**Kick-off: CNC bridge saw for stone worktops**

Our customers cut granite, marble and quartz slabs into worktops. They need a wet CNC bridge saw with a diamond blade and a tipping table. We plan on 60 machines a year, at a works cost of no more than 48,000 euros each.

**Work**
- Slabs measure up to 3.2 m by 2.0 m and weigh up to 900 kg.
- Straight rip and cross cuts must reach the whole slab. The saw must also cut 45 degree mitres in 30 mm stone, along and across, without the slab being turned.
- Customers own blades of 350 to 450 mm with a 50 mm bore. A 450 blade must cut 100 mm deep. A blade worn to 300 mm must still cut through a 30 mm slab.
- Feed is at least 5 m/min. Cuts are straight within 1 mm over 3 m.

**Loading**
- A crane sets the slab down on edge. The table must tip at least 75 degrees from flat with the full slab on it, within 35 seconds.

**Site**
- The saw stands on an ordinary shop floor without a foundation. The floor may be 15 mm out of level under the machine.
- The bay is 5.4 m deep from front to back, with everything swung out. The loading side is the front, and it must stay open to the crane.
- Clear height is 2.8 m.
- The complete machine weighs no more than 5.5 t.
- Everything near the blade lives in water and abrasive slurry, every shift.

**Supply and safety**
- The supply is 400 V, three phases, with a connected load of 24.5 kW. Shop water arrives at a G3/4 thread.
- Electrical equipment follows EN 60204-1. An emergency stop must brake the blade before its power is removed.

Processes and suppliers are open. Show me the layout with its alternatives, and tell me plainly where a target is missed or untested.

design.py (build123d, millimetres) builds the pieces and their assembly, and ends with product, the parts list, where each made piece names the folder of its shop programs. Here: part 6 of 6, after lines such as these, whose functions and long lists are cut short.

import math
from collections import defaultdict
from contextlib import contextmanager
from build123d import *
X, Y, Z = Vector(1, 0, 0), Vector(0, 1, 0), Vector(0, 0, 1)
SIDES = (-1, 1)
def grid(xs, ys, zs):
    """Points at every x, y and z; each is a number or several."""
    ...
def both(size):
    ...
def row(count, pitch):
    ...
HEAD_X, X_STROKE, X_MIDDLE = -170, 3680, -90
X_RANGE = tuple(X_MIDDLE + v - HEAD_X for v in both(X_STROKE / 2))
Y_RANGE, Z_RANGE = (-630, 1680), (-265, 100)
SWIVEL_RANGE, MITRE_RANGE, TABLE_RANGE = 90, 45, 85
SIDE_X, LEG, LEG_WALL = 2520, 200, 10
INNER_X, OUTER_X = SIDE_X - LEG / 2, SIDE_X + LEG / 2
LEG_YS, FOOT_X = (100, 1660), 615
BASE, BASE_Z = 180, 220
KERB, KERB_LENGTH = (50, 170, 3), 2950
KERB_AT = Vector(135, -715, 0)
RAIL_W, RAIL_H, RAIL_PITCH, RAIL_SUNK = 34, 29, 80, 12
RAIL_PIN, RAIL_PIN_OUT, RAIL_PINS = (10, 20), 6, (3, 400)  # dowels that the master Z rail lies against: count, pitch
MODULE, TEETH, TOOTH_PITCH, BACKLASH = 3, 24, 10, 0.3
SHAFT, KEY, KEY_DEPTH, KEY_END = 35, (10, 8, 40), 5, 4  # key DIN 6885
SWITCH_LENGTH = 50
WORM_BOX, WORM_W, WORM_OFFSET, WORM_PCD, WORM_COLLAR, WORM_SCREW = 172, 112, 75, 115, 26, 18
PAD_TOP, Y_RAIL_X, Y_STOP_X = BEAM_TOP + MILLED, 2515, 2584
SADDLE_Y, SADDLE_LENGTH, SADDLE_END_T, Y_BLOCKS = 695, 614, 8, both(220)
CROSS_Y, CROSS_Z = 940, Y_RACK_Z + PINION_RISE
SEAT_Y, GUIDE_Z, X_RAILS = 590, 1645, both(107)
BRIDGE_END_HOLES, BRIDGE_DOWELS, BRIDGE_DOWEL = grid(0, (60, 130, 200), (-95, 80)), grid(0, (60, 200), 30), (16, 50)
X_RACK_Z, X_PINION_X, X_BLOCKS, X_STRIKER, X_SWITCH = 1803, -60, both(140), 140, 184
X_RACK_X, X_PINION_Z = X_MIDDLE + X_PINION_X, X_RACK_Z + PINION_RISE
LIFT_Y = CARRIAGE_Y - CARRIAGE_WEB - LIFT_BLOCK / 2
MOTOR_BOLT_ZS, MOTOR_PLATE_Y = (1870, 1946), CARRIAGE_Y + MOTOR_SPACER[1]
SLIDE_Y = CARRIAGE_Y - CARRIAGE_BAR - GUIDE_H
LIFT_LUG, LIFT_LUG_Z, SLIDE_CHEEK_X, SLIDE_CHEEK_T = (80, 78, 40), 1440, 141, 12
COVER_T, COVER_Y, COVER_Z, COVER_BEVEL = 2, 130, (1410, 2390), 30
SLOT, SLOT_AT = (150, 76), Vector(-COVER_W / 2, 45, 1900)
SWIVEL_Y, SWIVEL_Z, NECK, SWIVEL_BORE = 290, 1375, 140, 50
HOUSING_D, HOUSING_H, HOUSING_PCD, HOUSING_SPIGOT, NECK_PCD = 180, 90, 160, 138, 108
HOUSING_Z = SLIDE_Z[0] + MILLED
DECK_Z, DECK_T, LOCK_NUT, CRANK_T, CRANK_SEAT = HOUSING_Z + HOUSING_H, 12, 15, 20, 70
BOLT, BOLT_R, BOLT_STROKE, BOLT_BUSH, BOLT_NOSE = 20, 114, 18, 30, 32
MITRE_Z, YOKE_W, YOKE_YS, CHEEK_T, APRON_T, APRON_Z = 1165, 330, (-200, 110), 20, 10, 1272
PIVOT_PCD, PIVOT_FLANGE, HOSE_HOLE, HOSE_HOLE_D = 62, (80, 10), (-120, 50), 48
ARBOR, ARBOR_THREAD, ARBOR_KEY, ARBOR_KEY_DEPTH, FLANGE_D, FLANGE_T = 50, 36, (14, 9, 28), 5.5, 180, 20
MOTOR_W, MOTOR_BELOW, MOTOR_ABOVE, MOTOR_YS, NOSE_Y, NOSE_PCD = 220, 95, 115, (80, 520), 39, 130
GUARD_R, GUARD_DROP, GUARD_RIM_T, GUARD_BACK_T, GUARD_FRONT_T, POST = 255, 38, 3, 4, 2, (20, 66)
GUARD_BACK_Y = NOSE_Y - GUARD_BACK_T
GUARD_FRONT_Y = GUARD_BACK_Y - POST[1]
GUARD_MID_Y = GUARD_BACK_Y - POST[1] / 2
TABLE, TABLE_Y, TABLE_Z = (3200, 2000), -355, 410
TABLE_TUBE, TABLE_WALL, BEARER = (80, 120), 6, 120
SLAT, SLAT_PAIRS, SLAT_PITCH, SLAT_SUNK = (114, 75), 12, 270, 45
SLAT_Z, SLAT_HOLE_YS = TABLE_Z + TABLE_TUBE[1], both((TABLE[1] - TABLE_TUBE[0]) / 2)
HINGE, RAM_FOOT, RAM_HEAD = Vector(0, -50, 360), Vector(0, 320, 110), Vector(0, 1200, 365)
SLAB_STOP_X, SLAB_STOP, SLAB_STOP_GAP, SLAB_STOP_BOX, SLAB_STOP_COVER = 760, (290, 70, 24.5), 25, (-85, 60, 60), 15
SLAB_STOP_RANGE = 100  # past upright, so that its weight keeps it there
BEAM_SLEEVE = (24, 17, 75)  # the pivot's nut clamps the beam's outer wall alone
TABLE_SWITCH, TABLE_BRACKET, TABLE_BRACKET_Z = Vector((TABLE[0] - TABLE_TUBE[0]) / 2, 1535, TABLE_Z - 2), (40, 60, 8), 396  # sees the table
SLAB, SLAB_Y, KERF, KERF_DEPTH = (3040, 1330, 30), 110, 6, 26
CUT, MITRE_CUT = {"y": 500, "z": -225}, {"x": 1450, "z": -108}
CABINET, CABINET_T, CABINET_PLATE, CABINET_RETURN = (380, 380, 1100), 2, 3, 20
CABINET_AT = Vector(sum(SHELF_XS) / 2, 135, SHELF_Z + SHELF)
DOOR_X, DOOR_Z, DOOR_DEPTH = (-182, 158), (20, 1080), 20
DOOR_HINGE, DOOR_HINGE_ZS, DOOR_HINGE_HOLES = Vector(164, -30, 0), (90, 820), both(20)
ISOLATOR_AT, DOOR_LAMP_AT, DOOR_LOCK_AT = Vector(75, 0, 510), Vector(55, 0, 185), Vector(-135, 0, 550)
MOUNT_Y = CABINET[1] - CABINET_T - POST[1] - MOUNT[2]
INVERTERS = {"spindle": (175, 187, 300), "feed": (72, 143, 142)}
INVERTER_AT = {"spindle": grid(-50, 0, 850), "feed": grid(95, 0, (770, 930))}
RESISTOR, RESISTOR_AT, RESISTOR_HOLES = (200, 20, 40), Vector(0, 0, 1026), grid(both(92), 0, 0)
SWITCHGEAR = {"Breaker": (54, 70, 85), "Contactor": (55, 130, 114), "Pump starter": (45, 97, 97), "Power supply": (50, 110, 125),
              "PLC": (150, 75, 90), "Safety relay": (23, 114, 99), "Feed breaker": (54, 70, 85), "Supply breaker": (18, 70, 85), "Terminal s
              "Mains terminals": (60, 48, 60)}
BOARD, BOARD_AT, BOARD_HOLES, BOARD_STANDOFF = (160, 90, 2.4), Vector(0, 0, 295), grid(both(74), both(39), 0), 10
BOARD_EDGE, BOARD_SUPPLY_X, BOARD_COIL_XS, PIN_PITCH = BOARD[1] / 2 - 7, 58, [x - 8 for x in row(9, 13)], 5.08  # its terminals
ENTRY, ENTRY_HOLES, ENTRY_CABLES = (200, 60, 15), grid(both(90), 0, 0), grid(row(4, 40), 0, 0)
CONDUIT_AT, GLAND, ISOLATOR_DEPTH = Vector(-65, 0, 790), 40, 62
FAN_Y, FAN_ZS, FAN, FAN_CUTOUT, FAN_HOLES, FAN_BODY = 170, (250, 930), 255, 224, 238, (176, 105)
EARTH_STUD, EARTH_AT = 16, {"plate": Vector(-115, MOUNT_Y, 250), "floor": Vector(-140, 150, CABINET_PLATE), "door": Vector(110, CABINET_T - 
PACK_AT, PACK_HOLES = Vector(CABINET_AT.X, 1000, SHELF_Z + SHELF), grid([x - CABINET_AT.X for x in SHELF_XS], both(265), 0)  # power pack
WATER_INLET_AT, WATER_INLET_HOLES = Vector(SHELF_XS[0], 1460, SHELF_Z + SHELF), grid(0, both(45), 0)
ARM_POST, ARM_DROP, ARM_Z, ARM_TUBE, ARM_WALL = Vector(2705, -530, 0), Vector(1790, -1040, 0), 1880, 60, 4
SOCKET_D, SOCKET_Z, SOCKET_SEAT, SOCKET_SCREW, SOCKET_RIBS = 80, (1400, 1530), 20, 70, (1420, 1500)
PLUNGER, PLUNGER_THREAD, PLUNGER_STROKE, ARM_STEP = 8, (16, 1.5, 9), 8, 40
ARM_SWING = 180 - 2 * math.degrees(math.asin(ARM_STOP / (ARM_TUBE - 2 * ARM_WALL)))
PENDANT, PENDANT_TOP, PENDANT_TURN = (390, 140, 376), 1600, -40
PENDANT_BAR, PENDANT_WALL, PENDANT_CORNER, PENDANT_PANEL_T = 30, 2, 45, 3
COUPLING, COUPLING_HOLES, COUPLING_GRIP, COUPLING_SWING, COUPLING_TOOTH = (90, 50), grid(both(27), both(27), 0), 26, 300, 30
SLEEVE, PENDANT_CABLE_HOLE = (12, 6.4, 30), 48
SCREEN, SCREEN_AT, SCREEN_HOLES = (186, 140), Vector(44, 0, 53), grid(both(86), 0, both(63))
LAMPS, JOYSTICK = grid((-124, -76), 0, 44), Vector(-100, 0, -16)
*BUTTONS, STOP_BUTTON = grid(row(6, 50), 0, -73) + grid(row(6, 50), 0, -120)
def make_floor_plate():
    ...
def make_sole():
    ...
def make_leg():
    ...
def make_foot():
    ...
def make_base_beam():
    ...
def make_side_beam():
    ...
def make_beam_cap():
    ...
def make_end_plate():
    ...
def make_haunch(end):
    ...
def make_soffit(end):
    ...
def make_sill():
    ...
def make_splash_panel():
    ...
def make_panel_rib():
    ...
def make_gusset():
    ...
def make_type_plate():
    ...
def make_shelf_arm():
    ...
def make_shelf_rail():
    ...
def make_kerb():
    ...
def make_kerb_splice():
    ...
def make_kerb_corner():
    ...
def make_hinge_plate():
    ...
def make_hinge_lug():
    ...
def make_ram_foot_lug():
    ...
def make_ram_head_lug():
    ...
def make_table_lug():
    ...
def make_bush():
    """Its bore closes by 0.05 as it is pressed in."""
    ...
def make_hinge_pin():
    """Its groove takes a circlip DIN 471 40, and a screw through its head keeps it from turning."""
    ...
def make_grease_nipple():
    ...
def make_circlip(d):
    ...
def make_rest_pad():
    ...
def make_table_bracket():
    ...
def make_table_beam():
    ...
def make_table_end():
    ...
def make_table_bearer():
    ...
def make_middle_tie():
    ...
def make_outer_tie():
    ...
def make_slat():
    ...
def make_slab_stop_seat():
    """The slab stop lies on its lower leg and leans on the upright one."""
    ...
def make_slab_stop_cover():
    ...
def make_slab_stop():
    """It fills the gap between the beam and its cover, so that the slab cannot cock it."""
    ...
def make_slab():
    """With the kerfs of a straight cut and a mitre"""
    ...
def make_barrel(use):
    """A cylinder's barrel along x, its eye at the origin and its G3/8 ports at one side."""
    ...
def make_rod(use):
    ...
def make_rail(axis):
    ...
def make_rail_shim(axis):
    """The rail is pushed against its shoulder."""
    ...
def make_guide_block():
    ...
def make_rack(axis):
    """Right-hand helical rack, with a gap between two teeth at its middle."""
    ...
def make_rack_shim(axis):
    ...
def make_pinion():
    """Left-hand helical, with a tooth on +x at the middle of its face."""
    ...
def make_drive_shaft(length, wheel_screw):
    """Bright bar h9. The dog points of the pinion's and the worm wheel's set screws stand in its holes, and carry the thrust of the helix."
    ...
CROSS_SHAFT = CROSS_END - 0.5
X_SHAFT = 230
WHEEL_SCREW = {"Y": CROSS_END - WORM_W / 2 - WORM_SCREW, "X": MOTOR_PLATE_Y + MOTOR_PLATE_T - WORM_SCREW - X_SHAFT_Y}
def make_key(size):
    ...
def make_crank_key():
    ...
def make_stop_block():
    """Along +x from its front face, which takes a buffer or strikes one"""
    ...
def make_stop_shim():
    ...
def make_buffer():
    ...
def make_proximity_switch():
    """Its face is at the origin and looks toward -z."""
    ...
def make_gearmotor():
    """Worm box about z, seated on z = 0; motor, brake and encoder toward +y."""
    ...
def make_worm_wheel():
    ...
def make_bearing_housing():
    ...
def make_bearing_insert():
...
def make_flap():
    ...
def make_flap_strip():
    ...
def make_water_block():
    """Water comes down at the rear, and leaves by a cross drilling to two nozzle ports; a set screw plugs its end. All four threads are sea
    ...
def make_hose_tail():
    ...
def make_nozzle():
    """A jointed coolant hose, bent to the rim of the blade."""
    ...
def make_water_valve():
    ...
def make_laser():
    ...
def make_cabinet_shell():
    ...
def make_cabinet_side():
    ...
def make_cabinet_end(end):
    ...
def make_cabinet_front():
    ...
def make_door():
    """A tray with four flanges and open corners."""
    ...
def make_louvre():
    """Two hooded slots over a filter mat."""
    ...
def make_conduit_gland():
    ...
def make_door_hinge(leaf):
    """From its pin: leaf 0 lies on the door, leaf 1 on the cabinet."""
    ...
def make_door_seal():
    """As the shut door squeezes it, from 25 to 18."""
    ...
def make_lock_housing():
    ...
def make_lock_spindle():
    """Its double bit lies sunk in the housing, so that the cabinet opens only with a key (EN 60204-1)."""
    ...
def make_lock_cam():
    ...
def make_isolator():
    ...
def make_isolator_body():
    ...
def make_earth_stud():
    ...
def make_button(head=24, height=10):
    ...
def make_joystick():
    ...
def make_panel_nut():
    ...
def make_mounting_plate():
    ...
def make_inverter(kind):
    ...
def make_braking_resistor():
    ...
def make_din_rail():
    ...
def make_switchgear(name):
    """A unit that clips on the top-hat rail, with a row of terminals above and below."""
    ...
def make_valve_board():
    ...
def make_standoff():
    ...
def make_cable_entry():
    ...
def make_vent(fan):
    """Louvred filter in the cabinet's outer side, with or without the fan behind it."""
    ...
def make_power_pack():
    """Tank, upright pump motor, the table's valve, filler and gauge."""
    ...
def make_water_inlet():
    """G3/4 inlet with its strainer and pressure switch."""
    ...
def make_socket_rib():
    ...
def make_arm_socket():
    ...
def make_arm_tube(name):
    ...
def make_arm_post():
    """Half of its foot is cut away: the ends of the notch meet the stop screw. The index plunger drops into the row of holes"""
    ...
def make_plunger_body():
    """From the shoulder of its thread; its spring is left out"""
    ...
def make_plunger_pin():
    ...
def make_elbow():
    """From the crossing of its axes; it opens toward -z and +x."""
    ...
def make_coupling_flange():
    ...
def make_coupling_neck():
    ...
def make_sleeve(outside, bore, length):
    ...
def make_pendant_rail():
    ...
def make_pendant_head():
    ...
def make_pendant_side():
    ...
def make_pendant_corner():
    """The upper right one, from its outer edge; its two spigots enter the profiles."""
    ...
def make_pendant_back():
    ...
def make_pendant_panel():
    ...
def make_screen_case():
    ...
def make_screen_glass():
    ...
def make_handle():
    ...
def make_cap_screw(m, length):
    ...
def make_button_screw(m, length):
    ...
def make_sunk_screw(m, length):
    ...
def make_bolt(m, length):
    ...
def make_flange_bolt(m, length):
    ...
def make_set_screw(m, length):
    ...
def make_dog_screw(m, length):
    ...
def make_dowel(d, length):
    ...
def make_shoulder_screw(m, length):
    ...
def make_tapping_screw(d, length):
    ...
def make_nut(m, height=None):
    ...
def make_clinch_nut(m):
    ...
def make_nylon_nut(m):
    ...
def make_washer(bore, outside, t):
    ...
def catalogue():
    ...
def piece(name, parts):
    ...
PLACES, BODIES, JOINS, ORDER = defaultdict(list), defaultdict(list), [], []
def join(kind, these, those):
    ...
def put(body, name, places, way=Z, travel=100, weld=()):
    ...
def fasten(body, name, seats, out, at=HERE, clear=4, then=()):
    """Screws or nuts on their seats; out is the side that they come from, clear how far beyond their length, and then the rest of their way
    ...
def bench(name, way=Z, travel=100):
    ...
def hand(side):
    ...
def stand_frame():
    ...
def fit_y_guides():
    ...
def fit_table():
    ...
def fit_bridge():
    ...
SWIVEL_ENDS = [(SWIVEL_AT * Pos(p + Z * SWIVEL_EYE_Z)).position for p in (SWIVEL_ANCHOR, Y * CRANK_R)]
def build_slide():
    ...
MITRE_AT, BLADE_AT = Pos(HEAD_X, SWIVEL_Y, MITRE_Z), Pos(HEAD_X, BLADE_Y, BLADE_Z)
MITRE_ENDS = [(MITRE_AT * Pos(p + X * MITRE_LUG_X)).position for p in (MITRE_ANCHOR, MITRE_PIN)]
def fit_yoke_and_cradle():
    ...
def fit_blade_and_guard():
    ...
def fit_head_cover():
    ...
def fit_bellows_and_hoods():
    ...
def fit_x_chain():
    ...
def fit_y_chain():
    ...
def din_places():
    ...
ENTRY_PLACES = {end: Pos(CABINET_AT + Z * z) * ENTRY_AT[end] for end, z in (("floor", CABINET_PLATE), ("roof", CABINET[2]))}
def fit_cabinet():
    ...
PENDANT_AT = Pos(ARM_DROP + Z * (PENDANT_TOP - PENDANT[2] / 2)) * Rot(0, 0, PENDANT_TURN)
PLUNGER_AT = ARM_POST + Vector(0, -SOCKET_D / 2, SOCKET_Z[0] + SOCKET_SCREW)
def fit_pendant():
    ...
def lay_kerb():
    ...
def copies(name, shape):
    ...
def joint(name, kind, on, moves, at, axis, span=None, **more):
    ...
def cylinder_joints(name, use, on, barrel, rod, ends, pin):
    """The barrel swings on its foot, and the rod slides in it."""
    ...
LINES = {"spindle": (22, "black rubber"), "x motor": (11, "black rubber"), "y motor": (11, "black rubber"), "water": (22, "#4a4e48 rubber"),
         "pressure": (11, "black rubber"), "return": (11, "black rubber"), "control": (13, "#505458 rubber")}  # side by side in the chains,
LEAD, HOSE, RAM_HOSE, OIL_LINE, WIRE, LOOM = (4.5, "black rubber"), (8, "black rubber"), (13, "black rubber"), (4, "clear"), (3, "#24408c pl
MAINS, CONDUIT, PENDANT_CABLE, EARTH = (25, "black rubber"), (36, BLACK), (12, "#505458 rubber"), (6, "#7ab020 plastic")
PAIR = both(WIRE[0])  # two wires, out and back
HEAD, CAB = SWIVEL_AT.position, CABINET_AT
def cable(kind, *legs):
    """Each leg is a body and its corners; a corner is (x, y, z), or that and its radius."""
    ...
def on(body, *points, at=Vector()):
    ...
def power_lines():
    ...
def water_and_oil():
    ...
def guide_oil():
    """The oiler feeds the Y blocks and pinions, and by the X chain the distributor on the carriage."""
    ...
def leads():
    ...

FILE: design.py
def cabinet_wiring():
    """From the middle of the cabinet's front lower edge."""
    gear = {}
    for units in din_places():
        for name, p in units:
            gear.setdefault(name, []).append(p + Y * (MOUNT_Y - 0.7 * SWITCHGEAR[name][1]))

    def top(name, k=0, x=0):
        return gear[name][k] + Vector(x, 0, 3 * SWITCHGEAR[name][2] / 8)

    def bottom(name, k=0, x=0):
        return gear[name][k] + Vector(x, 0, -3 * SWITCHGEAR[name][2] / 8)

    def link(kind, a, b, y=150):
        return cable(kind, on("frame", a, (a.X, y, a.Z), (b.X, y, b.Z), b, at=CAB))

    floor = [(ENTRY_PLACES["floor"] * Pos(p)).position - CAB for p in ENTRY_CABLES]
    strip, board = gear["Terminal strip"][0], BOARD_AT + Y * (MOUNT_Y - BOARD_STANDOFF - BOARD[2] - WIRE[0] / 2)
    under, rear = 250 - CAB.Z, KERB_AT.Y + 2 * KERB[0] + KERB_LENGTH - CAB.Y
    yield cable(MAINS, on("frame", gear["Mains terminals"][0] + Vector(-15, 10, -30), floor[3] + Z * 40, floor[3] + Z * under, (floor[3].X, rear + 120, under), (floor[3].X, rear + 260, 13 - CAB.Z), (floor[3].X, rear + 420, 13 - CAB.Z), at=CAB))
    for kind, k, ends in ((LINES["x motor"], 2, [PACK_AT + Vector(0, -360, -130), PACK_AT + Vector(0, -360, 480), PACK_AT + Vector(0, -50, 480)]),
                          (LEAD, 0, [PACK_AT + Vector(-60, -380, -130), PACK_AT + Vector(-90, -380, 410), PACK_AT + Vector(-90, -240, 410)]),
                          (LEAD, 1, [WATER_INLET_AT + Vector(120, -100, -130), WATER_INLET_AT + Vector(120, -100, 130), WATER_INLET_AT + Z * 130, WATER_INLET_AT + Z * 86])):
        yield cable(kind, on("frame", (floor[k].X, strip.Y + 10, strip.Z - 27), floor[k] + Z * 50, floor[k] + Z * under, at=CAB), on("frame", *ends))
    hole, tail, z, beam = floor[1] - X * 8, TABLE_SWITCH - Z * SWITCH_LENGTH, CAB.Z + under, LEG_YS[1] - BASE / 2 - LEAD[0] / 2
    yield cable(LEAD, on("frame", (hole.X, strip.Y + 10, strip.Z - 27), hole + Z * 50, hole + Z * under, at=CAB),
                on("frame", (OUTER_X + 30, LEG_YS[1] - LEG, z), (INNER_X - 30, LEG_YS[1] - LEG, z), (INNER_X - 30, beam, z), (tail.X + 60, beam, z), (tail.X, tail.Y, z + 50), tail))
    isolator, lamp = ISOLATOR_AT + Y * (ISOLATOR_DEPTH + CABINET_T - DOOR_DEPTH), DOOR_LAMP_AT + Y * (42 - DOOR_DEPTH)
    for kind, start, end in ((LOOM, isolator - Z * 20, top("Mains terminals", x=-18)), (LOOM, isolator + Z * 20, top("Breaker")), *[(WIRE, lamp + X * x, top("Terminal strip", x=28 + x)) for x in PAIR],
                             (EARTH, EARTH_AT["door"] + Y * EARTH_STUD, top("Terminal strip", x=-56))):
        yield cable(kind, on("door", start, start + Y * 45, at=CAB), on("frame", (40, 100, (start.Z + end.Z) / 2), (end.X, 150, end.Z), end, at=CAB))
    yield link(EARTH, top("Terminal strip", x=-70), EARTH_AT["plate"] - Y * EARTH_STUD, 230)
    earth, stud = bottom("Terminal strip", x=-70), EARTH_AT["floor"] + Z * EARTH_STUD
    yield cable(EARTH, on("frame", earth, (earth.X, stud.Y, earth.Z), stud + Z * 40, stud, at=CAB))
    hole, stud = floor[0] - X * 8, EARTH_AT["frame"] + Y * EARTH_STUD
    yield cable(EARTH, on("frame", (hole.X, strip.Y + 10, strip.Z - 27), hole + Z * 50, (hole.X, hole.Y, stud.Z), stud, at=CAB))
    faces = [p + Vector(0, MOUNT_Y - INVERTERS[kind][1], 30 - INVERTERS[kind][2] / 2) for kind in INVERTERS for p in INVERTER_AT[kind]]
    yield link(LOOM, bottom("Breaker"), top("Contactor", 0))
    yield link(LOOM, bottom("Contactor", 0), top("Contactor", 1))
    yield link(LOOM, bottom("Contactor", 1, 14), top("Feed breaker"))
    for k, (source, face) in enumerate(zip((bottom("Contactor", 1, -14), bottom("Feed breaker", x=-14), bottom("Feed breaker", x=14)), faces)):
        yield link(LOOM, source, face, 80)
        yield link(WIRE, top("PLC", x=14 * k - 63), face + X * 20, 100)
    resistor, chopper = RESISTOR_AT + Vector(-10, MOUNT_Y - RESISTOR[1], 0), Vector(-10, 200, INVERTER_AT["spindle"][0].Z + INVERTERS["spindle"][2] / 2 - 16)
    yield cable(LOOM, on("frame", resistor, (chopper.X, chopper.Y, resistor.Z), chopper, at=CAB))
    yield link(LOOM, bottom("Contactor", 1), top("Pump starter"))
    yield link(LOOM, bottom("Pump starter"), top("Terminal strip", x=14))
    for a, b in ((bottom("Breaker", x=14), top("Supply breaker", x=-5)), (top("Supply breaker", x=5), top("Power supply")), (bottom("Power supply"), top("PLC", x=63)), (bottom("Power supply", x=14), top("Safety relay", x=5)),
                 (top("Safety relay", x=-5), bottom("Contactor", 0, 14)), (top("Safety relay", x=-5), top("Contactor", 1, 14)), (bottom("PLC", x=-63), top("Terminal strip", x=-42)),
                 (bottom("Safety relay", x=5), board + Vector(BOARD_SUPPLY_X, 0, -BOARD_EDGE)), (bottom("Power supply", x=-14), board + Vector(BOARD_SUPPLY_X + PIN_PITCH, 0, -BOARD_EDGE)),
                 (bottom("PLC"), board + Z * BOARD_EDGE), *[(board + Vector(x, 0, -BOARD_EDGE), top("Terminal strip", x=4 * k - 32)) for k, x in enumerate(BOARD_COIL_XS)]):
        yield link(WIRE, a, b, 170)
    for d in PAIR:
        start, fan = top("Terminal strip", x=67 + d), Vector(CABINET[0] / 2 - FAN_BODY[1], FAN_Y + 76, FAN_ZS[0] - 73 - d)
        yield cable(WIRE, on("frame", start, (start.X, fan.Y, fan.Z), fan, at=CAB))
    gland, foot = CAB + CONDUIT_AT - Y * DOOR_DEPTH, ARM_POST + Z * SOCKET_Z[0]
    sag = [(*(gland - Y * 110), 110), (2630, -110, 1020, 130), (2760, -350, 990, 200), (2775, -490, 1230, 200), (*(foot - Z * 50), 130), foot]
    yield cable(CONDUIT, on("door", gland), ("frame", sag))
    screen = SCREEN_AT + Y * (35 - PENDANT[1] / 2 - PENDANT_PANEL_T)
    *tails, stop = [p + Y * ((50 if p is JOYSTICK else 42) - PENDANT[1] / 2 - PENDANT_PANEL_T) for p in (*LAMPS, JOYSTICK, *BUTTONS, STOP_BUTTON)]
    for kind, start, end, aside in ((PENDANT_CABLE, top("PLC", x=-21), screen, Vector()), (LEAD, bottom("Safety relay", x=-5), stop, Vector(9, 0, 9))):
        inside = [(PENDANT_AT * Pos(p)).position for p in (Z * (PENDANT[2] / 2 - 80) + aside, end + Vector(0, 60, 10), end)]
        yield cable(kind, on("frame", start, (start.X, 60, start.Z), (135, 60, 650), at=CAB), on("door", gland + Y * 80, gland, at=aside),
                    ("frame", [(x + aside.X, y, z + aside.Z, *r) for x, y, z, *r in sag]), on("pendant arm", ARM_POST + Z * ARM_Z, ARM_DROP + Z * ARM_Z, at=aside), on("pendant", *inside))
    for tail, pin in zip(tails, [screen + p for p in grid(row(len(tails), 11), 0, -50)]):
        for x in PAIR:
            yield cable(WIRE, on("pendant", *[(PENDANT_AT * Pos(X * x) * Pos(q)).position for q in (tail, (tail.X, 10, tail.Z), (pin.X, 10, pin.Z), pin)]))


def cables():
    return [*power_lines(), *water_and_oil(), *guide_oil(), *leads(), *cabinet_wiring()]


if __name__ == "__main__":
    floor_plates = stand_frame()
    y_buffers = fit_y_guides()
    slats = fit_table()
    x_stop_pairs, y_striker, x_pinion = fit_bridge()
    with bench("slide", -Z, 720):
        build_slide()
    fasten("slide", "Nut M24", [(HEAD_X, LIFT_Y, LIFT_LUG_Z)], -Z, clear=20)
    mitre_stop_screws = fit_yoke_and_cradle()
    fit_blade_and_guard()
    fit_x_chain()
    fit_bellows_and_hoods()
    fit_head_cover()
    fit_y_chain()
    fit_cabinet()
    fit_pendant()
    kerbs = lay_kerb()
    join("rests", put("table", "Slab", Pos(0, SLAB_Y, SLAT_Z + SLAT[1]), Z, 100), slats[1::7])

    assembly = Compound(children=[
        *copies("Pleated bellows front", make_y_bellows("front")),  # Pleated bellows front
        *copies("Pleated bellows rear", make_y_bellows("rear")),  # Pleated bellows rear
        *copies("Pleated bellows left", make_x_bellows(-1)),  # Pleated bellows left
        *copies("Pleated bellows right", make_x_bellows(1)),  # Pleated bellows right
        *copies("Floor plate", make_floor_plate()),  # Floor plate
        *copies("Side beam", make_side_beam()),  # Side beam
        *copies("Leg", make_leg()),  # Leg
        *copies("Sole", make_sole()),  # Sole
        *copies("Beam cap", make_beam_cap()),  # Beam cap
        *copies("Front haunch", make_haunch("front")),  # Front haunch
        *copies("Front soffit", make_soffit("front")),  # Front soffit
        *copies("Rear haunch", make_haunch("rear")),  # Rear haunch
        *copies("Rear soffit", make_soffit("rear")),  # Rear soffit
        *copies("Sill", make_sill()),  # Sill
        *copies("Splash panel", make_splash_panel()),  # Splash panel
        *copies("Panel rib", make_panel_rib()),  # Panel rib
        *copies("Rail pad", make_rail_pad()),  # Rail pad
        *copies("Base beam", make_base_beam()),  # Base beam
        *copies("Gusset", make_gusset()),  # Gusset
        *copies("Foot", make_foot()),  # Foot
        *copies("Hinge plate", make_hinge_plate()),  # Hinge plate
        *copies("Hinge lug", make_hinge_lug()),  # Hinge lug
        *copies("Ram foot lug", make_ram_foot_lug()),  # Ram foot lug
        *copies("Rest pad", make_rest_pad()),  # Rest pad
        *copies("Table bracket", make_table_bracket()),  # Table bracket
        *copies("Shelf arm", make_shelf_arm()),  # Shelf arm
        *copies("Shelf rail", make_shelf_rail()),  # Shelf rail
        *copies("Earth stud", make_earth_stud()),  # Earth stud
        *copies("Tray arm", make_tray_arm()),  # Tray arm
        *copies("Y tray", make_y_tray()),  # Y tray
        *copies("Socket rib", make_socket_rib()),  # Socket rib
        *copies("Arm socket", make_arm_socket()),  # Arm socket
        *copies("Type plate", make_type_plate()),  # Type plate
        *copies("Y rail shim", make_rail_shim("Y")),  # Y rail shim
        *copies("Y rack shim", make_rack_shim("Y")),  # Y rack shim
        *copies("Stop shim", make_stop_shim()),  # Stop shim
        *copies("Y rail", make_rail("Y")),  # Y rail
        *copies("Y rack", make_rack("Y")),  # Y rack
        *copies("Stop block", make_stop_block()),  # Stop block
        *copies("Buffer", make_buffer()),  # Buffer
        *copies("Guide block", make_guide_block()),  # Guide block
        *copies("Table barrel", make_barrel("table")),  # Table barrel
        *copies("Table rod", make_rod("table")),  # Table rod
        *copies("Hinge pin", make_hinge_pin()),  # Hinge pin
        *copies("Grease nipple", make_grease_nipple()),  # Grease nipple
        *copies("Table beam", make_table_beam()),  # Table beam
        *copies("Beam sleeve", make_sleeve(*BEAM_SLEEVE)),  # Beam sleeve
        *copies("Table end", make_table_end()),  # Table end
        *copies("Table bearer", make_table_bearer()),  # Table bearer
        *copies("Middle tie", make_middle_tie()),  # Middle tie
        *copies("Outer tie", make_outer_tie()),  # Outer tie
        *copies("Table lug", make_table_lug()),  # Table lug
        *copies("Ram head lug", make_ram_head_lug()),  # Ram head lug
        *copies("Slab stop seat", make_slab_stop_seat()),  # Slab stop seat
        *copies("Slab stop cover", make_slab_stop_cover()),  # Slab stop cover
        *copies("Bush", make_bush()),  # Bush
        *copies("Slab stop", make_slab_stop()),  # Slab stop
        *copies("Slat", make_slat()),  # Slat
        *copies("Bridge", make_bridge()),  # Bridge
        *copies("X rail shim", make_rail_shim("X")),  # X rail shim
        *copies("X rack shim", make_rack_shim("X")),  # X rack shim
        *copies("Bracket shim", make_bracket_shim()),  # Bracket shim
        *copies("End shim", make_end_shim()),  # End shim
        *copies("X rail", make_rail("X")),  # X rail
        *copies("X rack", make_rack("X")),  # X rack
        *copies("Front runner", make_front_runner()),  # Front runner
        *copies("Carriage", make_carriage()),  # Carriage
        *copies("Lift barrel", make_lift_barrel()),  # Lift barrel
        *copies("Lift rod", make_lift_rod()),  # Lift rod
        *copies("Oil meter", make_oil_meter()),  # Oil meter
        *copies("Proximity switch", make_proximity_switch()),  # Proximity switch
        *copies("Y gearmotor", make_gearmotor()),  # Y gearmotor
        *copies("Y worm wheel", make_worm_wheel()),  # Y worm wheel
        *copies("Bridge bracket", make_bridge_bracket()),  # Bridge bracket
        *copies("Cross shaft", make_drive_shaft(CROSS_SHAFT, WHEEL_SCREW["Y"])),  # Cross shaft
        *copies("Drive key", make_key(KEY)),  # Drive key
        *copies("Bearing housing", make_bearing_housing()),  # Bearing housing
        *copies("Bearing insert", make_bearing_insert()),  # Bearing insert
        *copies("Pinion", make_pinion()),  # Pinion
        *copies("Saddle web", make_saddle_web()),  # Saddle web
        *copies("Saddle plate", make_saddle_plate()),  # Saddle plate
        *copies("Left saddle plate", make_saddle_plate()),  # Left saddle plate
        *copies("Saddle rib", make_saddle_rib()),  # Saddle rib
        *copies("Saddle end", make_saddle_end()),  # Saddle end
        *copies("Eye post", make_eye_post()),  # Eye post
        *copies("Oiler", make_oiler()),  # Oiler
        *copies("Motor plate", make_motor_plate()),  # Motor plate
        *copies("Motor spacer", make_motor_spacer()),  # Motor spacer
        *copies("X gearmotor", make_gearmotor()),  # X gearmotor
        *copies("X worm wheel", make_worm_wheel()),  # X worm wheel
        *copies("X shaft", make_drive_shaft(X_SHAFT, WHEEL_SCREW["X"])),  # X shaft
        *copies("Slide plate", make_slide_plate()),  # Slide plate
        *copies("Lift lug", make_lift_lug()),  # Lift lug
        *copies("Swivel shelf", make_swivel_shelf()),  # Swivel shelf
        *copies("Slide cheek", make_slide_cheek()),  # Slide cheek
        *copies("Z rail", make_rail("Z")),  # Z rail
        *copies("Swivel housing", make_swivel_housing()),  # Swivel housing
        *copies("Taper cup", make_taper_cup()),  # Taper cup
        *copies("Taper cone", make_taper_cone()),  # Taper cone
        *copies("Shaft seal", make_shaft_seal()),  # Shaft seal
        *copies("Swivel shaft", make_swivel_shaft()),  # Swivel shaft
        *copies("Lock nut", make_lock_nut()),  # Lock nut
        *copies("Swivel deck", make_swivel_deck()),  # Swivel deck
        *copies("Anchor post", make_anchor_post()),  # Anchor post
        *copies("Deck rib", make_deck_rib()),  # Deck rib
        *copies("Index body", make_index_body()),  # Index body
        *copies("Index bolt", make_index_bolt()),  # Index bolt
        *copies("Index bush", make_index_bush()),  # Index bush
        *copies("Index block", make_index_block()),  # Index block
        *copies("Crank key", make_crank_key()),  # Crank key
        *copies("Crank", make_crank()),  # Crank
        *copies("Crank pin", make_crank_pin()),  # Crank pin
        *copies("Swivel barrel", make_barrel("swivel")),  # Swivel barrel
        *copies("Swivel rod", make_rod("swivel")),  # Swivel rod
        *copies("Yoke plate", make_yoke_plate()),  # Yoke plate
        *copies("Anchor lug", make_anchor_lug()),  # Anchor lug
        *copies("Left cheek", make_cheek(-1)),  # Left cheek
        *copies("Right cheek", make_cheek(1)),  # Right cheek
        *copies("Apron", make_apron()),  # Apron
        *copies("Stop lug", make_stop_lug()),  # Stop lug
        *copies("Hose grommet", make_grommet(HOSE_HOLE_D, HOSE_HOLE_D, CHEEK_T)),  # Hose grommet
        *copies("Cradle plate", make_cradle_plate()),  # Cradle plate
        *copies("Lever lug", make_lever_lug()),  # Lever lug
        *copies("Cradle ear", make_cradle_ear()),  # Cradle ear
        *copies("Spindle motor", make_spindle_motor()),  # Spindle motor
        *copies("Spindle rotor", make_spindle_rotor()),  # Spindle rotor
        *copies("Pivot pin", make_pivot_pin()),  # Pivot pin
        *copies("Mitre barrel", make_barrel("mitre")),  # Mitre barrel
        *copies("Mitre rod", make_rod("mitre")),  # Mitre rod
        *copies("Guard back", make_guard_back()),  # Guard back
        *copies("Guard post", make_post()),  # Guard post
        *copies("Guard rim", make_guard_rim()),  # Guard rim
        *copies("Water valve", make_water_valve()),  # Water valve
        *copies("Laser", make_laser()),  # Laser
        *copies("Arbor key", make_key(ARBOR_KEY)),  # Arbor key
        *copies("Inner flange", make_inner_flange()),  # Inner flange
        *copies("Blade", make_blade()),  # Blade
        *copies("Outer flange", make_outer_flange()),  # Outer flange
        *copies("Arbor washer", make_washer(*ARBOR_WASHER)),  # Arbor washer
        *copies("Arbor nut", make_nut(ARBOR_THREAD)),  # Arbor nut
        *copies("Water block", make_water_block()),  # Water block
        *copies("Nozzle", make_nozzle()),  # Nozzle
        *copies("Hose tail", make_hose_tail()),  # Hose tail
        *copies("Flap", make_flap()),  # Flap
        *copies("Flap strip", make_flap_strip()),  # Flap strip
        *copies("Guard front", make_guard_front()),  # Guard front
        *copies("End plate", make_end_plate()),  # End plate
        *copies("Y bellows frame", make_y_bellows_frame()),  # Y bellows frame
        *copies("Hood", make_hood()),  # Hood
        *copies("Hood side", make_hood_side()),  # Hood side
        *copies("Eye bolt", make_eye_bolt()),  # Eye bolt
        *copies("Bellows plate", make_bellows_plate()),  # Bellows plate
        *copies("X bellows frame", make_x_bellows_frame()),  # X bellows frame
        *copies("Junction box", make_junction_box()),  # Junction box
        *copies("Steady plate", make_steady_plate()),  # Steady plate
        *copies("Steady front", make_steady_cheek(STEADY_TONGUE)),  # Steady front
        *copies("Steady rear", make_steady_cheek(0)),  # Steady rear
        *copies("Lock bar", make_lock_bar()),  # Lock bar
        *copies("Cover side", make_cover_side()),  # Cover side
        *copies("Seam strip", make_seam_strip()),  # Seam strip
        *copies("Pod", make_pod()),  # Pod
        *copies("Pod lid", make_pod_lid()),  # Pod lid
        *copies("Slot grommet", make_grommet(*SLOT, COVER_T)),  # Slot grommet
        *copies("Head cover", make_head_cover()),  # Head cover
        *copies("Cover brow", make_cover_brow()),  # Cover brow
        *copies("Cover top", make_cover_top()),  # Cover top
        *copies("Cover skirt", make_cover_skirt()),  # Cover skirt
        *copies("Dog post", make_dog_post()),  # Dog post
        *copies("Dog", make_dog()),  # Dog
        *copies("Dog rod", make_dog_rod()),  # Dog rod
        *copies("Switch plate", make_switch_plate()),  # Switch plate
        *copies("X tray", make_x_tray()),  # X tray
        *copies("Rear runner", make_rear_runner()),  # Rear runner
        *copies("Mast", make_mast()),  # Mast
        *copies("Valve block", make_valve_block()),  # Valve block
        *copies("Chain bracket", make_chain_bracket()),  # Chain bracket
        *copies("Energy chain X", make_chain("X")),  # Energy chain X
        *copies("Chain anchor", make_chain_anchor()),  # Chain anchor
        *copies("Energy chain Y", make_chain("Y")),  # Energy chain Y
        *copies("Cabinet shell", make_cabinet_shell()),  # Cabinet shell
        *copies("Cabinet post", make_post()),  # Cabinet post
        *copies("Cabinet side", make_cabinet_side()),  # Cabinet side
        *copies("Cabinet floor", make_cabinet_end("floor")),  # Cabinet floor
        *copies("Cabinet roof", make_cabinet_end("roof")),  # Cabinet roof
        *copies("Cabinet front", make_cabinet_front()),  # Cabinet front
        *copies("Cable entry", make_cable_entry()),  # Cable entry
        *copies("Mounting plate", make_mounting_plate()),  # Mounting plate
        *copies("Spindle inverter", make_inverter("spindle")),  # Spindle inverter
        *copies("Feed inverter", make_inverter("feed")),  # Feed inverter
        *copies("Braking resistor", make_braking_resistor()),  # Braking resistor
        *copies("DIN rail", make_din_rail()),  # DIN rail
        *copies("Breaker", make_switchgear("Breaker")),  # Breaker
        *copies("Contactor", make_switchgear("Contactor")),  # Contactor
        *copies("Pump starter", make_switchgear("Pump starter")),  # Pump starter
        *copies("Power supply", make_switchgear("Power supply")),  # Power supply
        *copies("PLC", make_switchgear("PLC")),  # PLC
        *copies("Safety relay", make_switchgear("Safety relay")),  # Safety relay
        *copies("Feed breaker", make_switchgear("Feed breaker")),  # Feed breaker
        *copies("Supply breaker", make_switchgear("Supply breaker")),  # Supply breaker
        *copies("Terminal strip", make_switchgear("Terminal strip")),  # Terminal strip
        *copies("Mains terminals", make_switchgear("Mains terminals")),  # Mains terminals
        *copies("Standoff", make_standoff()),  # Standoff
        *copies("Valve board", make_valve_board()),  # Valve board
        *copies("Filter fan", make_vent(True)),  # Filter fan
        *copies("Outlet filter", make_vent(False)),  # Outlet filter
        *copies("Door", make_door()),  # Door
        *copies("Door seal", make_door_seal()),  # Door seal
        *copies("Louvre", make_louvre()),  # Louvre

        *copies("Isolator", make_isolator()),  # Isolator
        *copies("Isolator body", make_isolator_body()),  # Isolator body
        *copies("Lamp", make_button()),  # Lamp
        *copies("Panel nut", make_panel_nut()),  # Panel nut
        *copies("Conduit gland", make_conduit_gland()),  # Conduit gland
        *copies("Gland nut", make_nut(GLAND)),  # Gland nut
        *copies("Lock housing", make_lock_housing()),  # Lock housing
        *copies("Lock spindle", make_lock_spindle()),  # Lock spindle
        *copies("Lock cam", make_lock_cam()),  # Lock cam
        *copies("Cabinet leaf", make_door_hinge(1)),  # Cabinet leaf
        *copies("Door leaf", make_door_hinge(0)),  # Door leaf
        *copies("Power pack", make_power_pack()),  # Power pack
        *copies("Water inlet", make_water_inlet()),  # Water inlet
        *copies("Arm post", make_arm_post()),  # Arm post
        *copies("Plunger body", make_plunger_body()),  # Plunger body
        *copies("Plunger pin", make_plunger_pin()),  # Plunger pin
        *copies("Elbow", make_elbow()),  # Elbow
        *copies("Arm boom", make_arm_tube("boom")),  # Arm boom
        *copies("Arm drop", make_arm_tube("drop")),  # Arm drop
        *copies("Pendant head", make_pendant_head()),  # Pendant head
        *copies("Coupling flange", make_coupling_flange()),  # Coupling flange
        *copies("Coupling neck", make_coupling_neck()),  # Coupling neck
        *copies("Sleeve", make_sleeve(*SLEEVE)),  # Sleeve
        *copies("Pendant grommet", make_grommet(PENDANT_CABLE_HOLE, PENDANT_CABLE_HOLE, PENDANT_WALL, PENDANT_BAR)),  # Pendant grommet
        *copies("Pendant corner", make_pendant_corner()),  # Pendant corner
        *copies("Pendant side", make_pendant_side()),  # Pendant side
        *copies("Handle", make_handle()),  # Handle
        *copies("Pendant rail", make_pendant_rail()),  # Pendant rail
        *copies("Pendant panel", make_pendant_panel()),  # Pendant panel
        *copies("Joystick", make_joystick()),  # Joystick
        *copies("Button", make_button()),  # Button
        *copies("Stop button", make_button(40, 30)),  # Stop button
        *copies("Screen case", make_screen_case()),  # Screen case
        *copies("Screen glass", make_screen_glass()),  # Screen glass
        *copies("Pendant back", make_pendant_back()),  # Pendant back
        *copies("Kerb", make_kerb()),  # Kerb
        *copies("Kerb splice", make_kerb_splice()),  # Kerb splice
        *copies("Kerb corner", make_kerb_corner()),  # Kerb corner
        *copies("Slab", make_slab()),  # Slab
        *copies("Bolt M12x40", make_bolt(12, 40)),  # Bolt M12x40
        *copies("Bolt M16x150", make_bolt(16, 150)),  # Bolt M16x150
        *copies("Bolt M16x55", make_bolt(16, 55)),  # Bolt M16x55
        *copies("Bolt M24x70", make_bolt(24, 70)),  # Bolt M24x70
        *copies("Bolt M8x12", make_bolt(8, 12)),  # Bolt M8x12
        *copies("Bolt M8x16", make_bolt(8, 16)),  # Bolt M8x16
        *copies("Bolt M8x25", make_bolt(8, 25)),  # Bolt M8x25
        *copies("Button screw M10x20", make_button_screw(10, 20)),  # Button screw M10x20
        *copies("Button screw M4x10", make_button_screw(4, 10)),  # Button screw M4x10
        *copies("Button screw M4x12", make_button_screw(4, 12)),  # Button screw M4x12
        *copies("Button screw M5x10", make_button_screw(5, 10)),  # Button screw M5x10
        *copies("Button screw M5x12", make_button_screw(5, 12)),  # Button screw M5x12
        *copies("Button screw M5x6", make_button_screw(5, 6)),  # Button screw M5x6
        *copies("Button screw M5x8", make_button_screw(5, 8)),  # Button screw M5x8
        *copies("Button screw M6x10", make_button_screw(6, 10)),  # Button screw M6x10
        *copies("Button screw M6x12", make_button_screw(6, 12)),  # Button screw M6x12
        *copies("Button screw M6x16", make_button_screw(6, 16)),  # Button screw M6x16
        *copies("Button screw M8x16", make_button_screw(8, 16)),  # Button screw M8x16
        *copies("Cap screw M10x16", make_cap_screw(10, 16)),  # Cap screw M10x16
        *copies("Cap screw M10x25", make_cap_screw(10, 25)),  # Cap screw M10x25
        *copies("Cap screw M10x30", make_cap_screw(10, 30)),  # Cap screw M10x30
        *copies("Cap screw M10x35", make_cap_screw(10, 35)),  # Cap screw M10x35
        *copies("Cap screw M10x40", make_cap_screw(10, 40)),  # Cap screw M10x40
        *copies("Cap screw M10x70", make_cap_screw(10, 70)),  # Cap screw M10x70
        *copies("Cap screw M12x30", make_cap_screw(12, 30)),  # Cap screw M12x30
        *copies("Cap screw M12x35", make_cap_screw(12, 35)),  # Cap screw M12x35
        *copies("Cap screw M12x40", make_cap_screw(12, 40)),  # Cap screw M12x40
        *copies("Cap screw M12x50", make_cap_screw(12, 50)),  # Cap screw M12x50
        *copies("Cap screw M3x6", make_cap_screw(3, 6)),  # Cap screw M3x6
        *copies("Cap screw M4x8", make_cap_screw(4, 8)),  # Cap screw M4x8
        *copies("Cap screw M5x10", make_cap_screw(5, 10)),  # Cap screw M5x10
        *copies("Cap screw M5x12", make_cap_screw(5, 12)),  # Cap screw M5x12
        *copies("Cap screw M5x20", make_cap_screw(5, 20)),  # Cap screw M5x20
        *copies("Cap screw M5x30", make_cap_screw(5, 30)),  # Cap screw M5x30
        *copies("Cap screw M5x35", make_cap_screw(5, 35)),  # Cap screw M5x35
        *copies("Cap screw M5x8", make_cap_screw(5, 8)),  # Cap screw M5x8
        *copies("Cap screw M6x10", make_cap_screw(6, 10)),  # Cap screw M6x10
        *copies("Cap screw M6x16", make_cap_screw(6, 16)),  # Cap screw M6x16
        *copies("Cap screw M6x20", make_cap_screw(6, 20)),  # Cap screw M6x20
        *copies("Cap screw M6x30", make_cap_screw(6, 30)),  # Cap screw M6x30
        *copies("Cap screw M6x40", make_cap_screw(6, 40)),  # Cap screw M6x40
        *copies("Cap screw M8x16", make_cap_screw(8, 16)),  # Cap screw M8x16
        *copies("Cap screw M8x20", make_cap_screw(8, 20)),  # Cap screw M8x20
        *copies("Cap screw M8x25", make_cap_screw(8, 25)),  # Cap screw M8x25
        *copies("Cap screw M8x30", make_cap_screw(8, 30)),  # Cap screw M8x30
        *copies("Cap screw M8x35", make_cap_screw(8, 35)),  # Cap screw M8x35
        *copies("Cap screw M8x40", make_cap_screw(8, 40)),  # Cap screw M8x40
        *copies("Cap screw M8x45", make_cap_screw(8, 45)),  # Cap screw M8x45
        *copies("Cap screw M8x50", make_cap_screw(8, 50)),  # Cap screw M8x50
        *copies("Cap screw M8x55", make_cap_screw(8, 55)),  # Cap screw M8x55
        *copies("Circlip 20", make_circlip(20)),  # Circlip 20
        *copies("Circlip 40", make_circlip(40)),  # Circlip 40
        *copies("Clinch nut M4", make_clinch_nut(4)),  # Clinch nut M4
        *copies("Clinch nut M5", make_clinch_nut(5)),  # Clinch nut M5
        *copies("Dog screw M6x12", make_dog_screw(6, 12)),  # Dog screw M6x12
        *copies("Dog screw M8x16", make_dog_screw(8, 16)),  # Dog screw M8x16
        *copies("Dowel 10x20", make_dowel(*RAIL_PIN)),  # Dowel 10x20
        *copies("Dowel 16x50", make_dowel(*BRIDGE_DOWEL)),  # Dowel 16x50
        *copies("Flange bolt M6x40", make_flange_bolt(6, 40)),  # Flange bolt M6x40
        *copies("Knob M6x10", make_knob(6, 10)),  # Knob M6x10
        *copies("Knob M8x16", make_knob(8, 16)),  # Knob M8x16
        *copies("Nut M24", make_nut(24)),  # Nut M24
        *copies("Nut M8", make_nut(8)),  # Nut M8
        *copies("Nylon nut M12", make_nylon_nut(12)),  # Nylon nut M12
        *copies("Nylon nut M16", make_nylon_nut(16)),  # Nylon nut M16
        *copies("Set screw M12x10", make_set_screw(12, 10)),  # Set screw M12x10
        *copies("Set screw M6x10", make_set_screw(6, 10)),  # Set screw M6x10
        *copies("Set screw M6x6", make_set_screw(6, 6)),  # Set screw M6x6
        *copies("Set screw M6x8", make_set_screw(6, 8)),  # Set screw M6x8
        *copies("Set screw M8x10", make_set_screw(8, 10)),  # Set screw M8x10
        *copies("Set screw M8x8", make_set_screw(8, 8)),  # Set screw M8x8
        *copies("Shoulder screw M12x70", make_shoulder_screw(12, 70)),  # Shoulder screw M12x70
        *copies("Sunk screw M10x25", make_sunk_screw(10, 25)),  # Sunk screw M10x25
        *copies("Tapping screw 4.2x16", make_tapping_screw(4.2, 16)),  # Tapping screw 4.2x16
        *copies("Thin nut M12x1", make_nut(12, 6)),  # Thin nut M12x1
    ])

    ram_ends = {hand(s): [p + X * s * FOOT_X for p in (RAM_FOOT, RAM_HEAD)] for s in SIDES}
    cylinders = [("left ram", "table", "frame", "left ram", "left ram rod", ram_ends["left"], X), ("right ram", "table", "frame", "right ram", "right ram rod", ram_ends["right"], X),
                 ("swivel", "swivel", "slide", "swivel cylinder", "swivel rod", SWIVEL_ENDS, Z), ("mitre", "mitre", "yoke", "mitre cylinder", "mitre rod", MITRE_ENDS, X)]
    parked = {"y": Y_RANGE[1], "z": Z_RANGE[1]}
    turn = 360 / (TEETH * TOOTH_PITCH)
    parts = catalogue()
    product = {
        "name": "CNC bridge saw for stone",
        "yearly": 60,
        "pieces": {name: piece(name, parts) for name in PLACES},
        "bodies": dict(BODIES),
        "joins": JOINS,
        "joints": [
            joint("y", "slide", "frame", "bridge", (Y_RAIL_X, SADDLE_Y, PAD_TOP + RAIL_H / 2), Y, Y_RANGE),
            joint("x", "slide", "bridge", "carriage", (HEAD_X, SEAT_Y - RAIL_H / 2, GUIDE_Z), X, X_RANGE),
            joint("z", "slide", "carriage", "slide", (HEAD_X, SLIDE_Y + RAIL_H / 2, GUIDE_Z), Z, Z_RANGE),
            joint("c", "hinge", "slide", "yoke", (HEAD_X, SWIVEL_Y, HOUSING_Z + HOUSING_H / 2), Z, (0, SWIVEL_RANGE), after={"index bolt": BOLT_STROKE}),
            joint("index bolt", "slide", "slide", "index bolt", HEAD + BOLT_AT + Z * DECK_Z, -Z, (0, BOLT_STROKE)),
            joint("a", "hinge", "yoke", "cradle", MITRE_AT.position, X, (0, MITRE_RANGE)),
            joint("spindle", "hinge", "cradle", "spindle", BLADE_AT.position + Y * MOTOR_YS[0], Y),
            joint("table", "hinge", "frame", "table", HINGE, X, (0, TABLE_RANGE), after=parked),
            joint("y pinions", "hinge", "bridge", "cross shaft", (0, CROSS_Y, CROSS_Z), X),
            joint("x pinion", "hinge", "carriage", "x pinion", (HEAD_X + X_PINION_X, MOTOR_PLATE_Y + WORM_W / 2, X_PINION_Z), Y),
            *[j for cylinder in cylinders for j in cylinder_joints(*cylinder)],
            *[joint(f"{hand(s)} slab stop", "hinge", "table", f"{hand(s)} slab stop", (s * SLAB_STOP_X, TABLE_Y - SLAB_STOP_GAP / 2, TABLE_Z + TABLE_TUBE[1] / 2), Y * s, (0, SLAB_STOP_RANGE), holds_by="hand") for s in SIDES],
            joint("pendant arm", "hinge", "frame", "pendant arm", ARM_POST + Z * SOCKET_Z[1], Z, (0, ARM_SWING), after={"plunger": PLUNGER_STROKE}, holds_by=["Plunger pin-1", "Arm post-1"]),
            joint("plunger", "slide", "frame", "plunger", PLUNGER_AT, -Y, (0, PLUNGER_STROKE), holds_by="hand"),
            joint("pendant", "hinge", "pendant arm", "pendant", ARM_DROP + Z * PENDANT_TOP, Z, both(COUPLING_SWING / 2), holds_by=["Coupling neck-1", "Coupling flange-1"]),
            joint("door", "hinge", "frame", "door", CABINET_AT + DOOR_HINGE + Z * DOOR_HINGE_ZS[0], Z, (0, 110), after={"door lock": 90}, holds_by="hand"),
            joint("door lock", "hinge", "door", "door lock", CABINET_AT + DOOR_LOCK_AT - Y * DOOR_DEPTH, Y, (0, 90), holds_by=["Lock cam-1", "Cabinet front-1"]),
        ],
        "loops": [{"between": [rod, on_body], "at": list(ends[1]), "axis": list(pin)} for (*_, rod, ends, pin), on_body in zip(cylinders, ("table", "table", "yoke", "cradle"))],
        "couples": [{"follows": "y pinions", "drive": "y", "ratio": -turn, "between": ["Pinion-2", "Y rack-2"]},
                    {"follows": "x pinion", "drive": "x", "ratio": turn, "between": [x_pinion, "X rack-1"]}],
        "stops": [*[{"joint": "y", "at": at, "between": [y_striker, buffer]} for at, buffer in zip(Y_RANGE, y_buffers)],
                  *[{"joint": "x", "at": at, "between": list(pair)} for at, pair in zip(X_RANGE, x_stop_pairs)],
                  *[{"joint": "z", "at": at, "between": ["Lift rod-1", "Lift barrel-1"]} for at in Z_RANGE],
                  *[{"joint": "c", "at": at, "between": ["Crank-1", f"Index block-{k}"]} for k, at in ((1, 0), (2, SWIVEL_RANGE))],
                  *[{"joint": "index bolt", "at": at, "between": ["Index bolt-1", "Index body-1"]} for at in (0, BOLT_STROKE)],
                  *[{"joint": "plunger", "at": at, "between": ["Plunger pin-1", "Plunger body-1"]} for at in (0, PLUNGER_STROKE)],
                  *[{"joint": "a", "at": at, "between": ["Cradle ear-1", screw]} for at, screw in zip((0, MITRE_RANGE), mitre_stop_screws)],
                  {"joint": "table", "at": 0, "between": ["Table beam-2", "Rest pad-1"]},
                  *[{"joint": f"{hand(s)} slab stop", "at": at, "between": [f"Slab stop-{k}", f"Slab stop seat-{k}"]} for k, s in enumerate(SIDES, 1) for at in (0, SLAB_STOP_RANGE)],
                  *[{"joint": "pendant", "at": at, "between": ["Coupling flange-1", "Coupling neck-1"]} for at in both(COUPLING_SWING / 2)],
                  *[{"joint": "door lock", "at": at, "between": ["Lock spindle-1", "Lock housing-1"]} for at in (0, 90)]],
        # Ratings are through the worm boxes and pinions, and at 80 bar for the cylinders (the mitre's at 50).
        # The swivel's cylinder only turns the head: the index bolt takes the feed, 900 Nm or 7.9 kN.
        # A cylinder's brake is its lock valve, on the lift the load-holding valve on its cap. The table's rating is that of both rams, of which one is named
        "drives": [{"joint": "y", "by": ["Y gearmotor-1", "Y worm wheel-1"], "rated": 3000, "peak": 5200, "speed": 93, "brake": True},
                   {"joint": "x", "by": ["X gearmotor-1", "X worm wheel-1"], "rated": 2000, "peak": 5200, "speed": 112},
                   {"joint": "z", "by": ["Lift barrel-1", "Lift rod-1"], "rated": 10000, "peak": 17000, "speed": 25, "brake": True},
                   {"joint": "c", "by": ["Swivel barrel-1", "Swivel rod-1"], "rated": 290, "peak": 300, "speed": 15, "brake": True},
                   {"joint": "index bolt", "by": ["Index body-1", "Index bolt-1"], "rated": 2000, "peak": 2400, "speed": 60},
                   {"joint": "a", "by": ["Mitre barrel-1", "Mitre rod-1"], "rated": 600, "peak": 650, "speed": 5, "brake": True},
                   {"joint": "spindle", "by": ["Spindle motor-1", "Spindle rotor-1"], "rated": 61, "peak": 120, "speed": 17400},
                   {"joint": "table", "by": ["Table barrel-1", "Table rod-1"], "rated": 14000, "peak": 28000, "speed": 2.8, "brake": True}],
        "tools": [{"on": "Inner flange-1", "at": list(BLADE_AT.position), "payload_kg": 5}],
        "slings": [[f"Pleated bellows {end}-{k}", "frame", "bridge"] for end in Y_BELLOWS_LENGTH for k in (1, 2)]
                  + [[f"Pleated bellows {hand(s)}-1", "bridge", "carriage"] for s in SIDES],
        "limbs": [{"name": "flap", "of": "Flap-1", "box": [[-60, GUARD_FRONT_Y, -200], [10, GUARD_BACK_Y, -GUARD_DROP - 4]], "at": list(BLADE_AT.position + Vector(-GUARD_R - FLAP_T / 2, GUARD_MID_Y, -GUARD_DROP - 4)), "axis": list(Y), "range": [0, FLAP_SWING]}],
        "carries": [{"on": slats, "newtons": 9000}],
        # The saw stands by its weight on loose floor plates, and the kerb is bedded on the floor in sealant
        "stands": False,
        "mounted": floor_plates + kerbs,
        # Supply rails and what they feed
        # 400 V 3~ 50 Hz, 53 A: mains cable 5 x 16, covered mains terminals, isolator, breaker 63 A, two safety contactors in series, then
        #   spindle inverter 18.5 kW, 38 A, with its braking resistor -> screened cable 4 x 10 through both chains and the swivel shaft -> saw motor
        #   feed breaker 16 A -> two feed inverters 1.5 kW, 4 A -> screened cables 4 x 1.5 with brake and encoder pairs -> X and Y gearmotors; the Y inverter's relay lifts the brake
        #   pump starter 3 kW, 7 A, with its own breaker 10 A -> cable 4 x 1.5 -> power pack
        # Earth: terminal strip -> a stud each on mounting plate, cabinet, door and frame; the fourth core of each motor cable earths its motor and the link that carries it
        # 24 V, 10 A: supply breaker 4 A, ahead of the contactors -> power supply -> PLC, safety relay, touch panel, fan, and the valve board
        #   valve board, 9 outputs of 0.33 A -> control cable 34 x 0.5 -> junction boxes -> swivel, mitre, index bolt and water valves, and the lift valve's amplifier; a short cable -> table valve
        #   PLC analogue input <- the same control cable <- the lift's position transducer; analogue output -> the lift's proportional valve. The two dogs are its overtravel limits
        #   PLC inputs <- the same control cable <- ten proximity switches at the ends of the axes, and the index bolt's switch, without which no feed starts
        #   PLC inputs <- a lead each <- the water pressure switch, and the table's switch; PLC outputs -> laser, oiler, pump starter
        #   table off its pads, or that switch's lead broken: X, Y, the lift and the spindle are not enabled. The table valve lifts only while the rear Y switch and the upper Z switch are on,
        #   and moves the table either way only while its button on the pendant is held; a silent touch panel counts as a released button
        #   stop button, two channels, by its own lead in the pendant's conduit -> safety relay. Its instant contacts cut the valve board's supply and the pump, and order the inverters
        #   to brake: the blade's 4.6 kJ go into the resistor in 1 s. Its delayed contacts set safe torque off and open the contactors after 1.5 s (EN 60204-1, stop category 1)
        "cables": cables(),
        "order": ORDER,
        "show": [
            {"move": {"x": -1200, "y": CUT["y"]}, "seconds": 1},
            {"move": {"z": CUT["z"], "flap": FLAP_SWING, "spindle": 720}, "seconds": 0.6},
            {"move": {"x": 1650, "spindle": 3600}, "seconds": 2, "steady": True},
            {"move": {"z": 0, "index bolt": BOLT_STROKE, "spindle": 4320}, "seconds": 0.5},
            {"move": {"x": MITRE_CUT["x"], "y": -400, "c": SWIVEL_RANGE, "a": MITRE_RANGE}, "seconds": 1.2},
            {"move": {"z": MITRE_CUT["z"], "index bolt": 0, "spindle": 5040}, "seconds": 0.5},
            {"move": {"y": 1400, "spindle": 7200}, "seconds": 1.4, "steady": True},
            {"move": {"z": Z_RANGE[1], "index bolt": BOLT_STROKE}, "seconds": 0.4},
            {"move": {**parked, "x": 0, "c": 0, "a": 0, "flap": 0, "left slab stop": SLAB_STOP_RANGE, "right slab stop": SLAB_STOP_RANGE}, "seconds": 1},
            {"move": {"table": 70, "index bolt": 0}, "seconds": 1.4},
            {"move": {"table": 0}, "seconds": 1},
        ],
        "spec": {"grams": 4800000, "size": [5920, None, COVER_Z[1]], "volts": 400, "watts": 24500},
    }
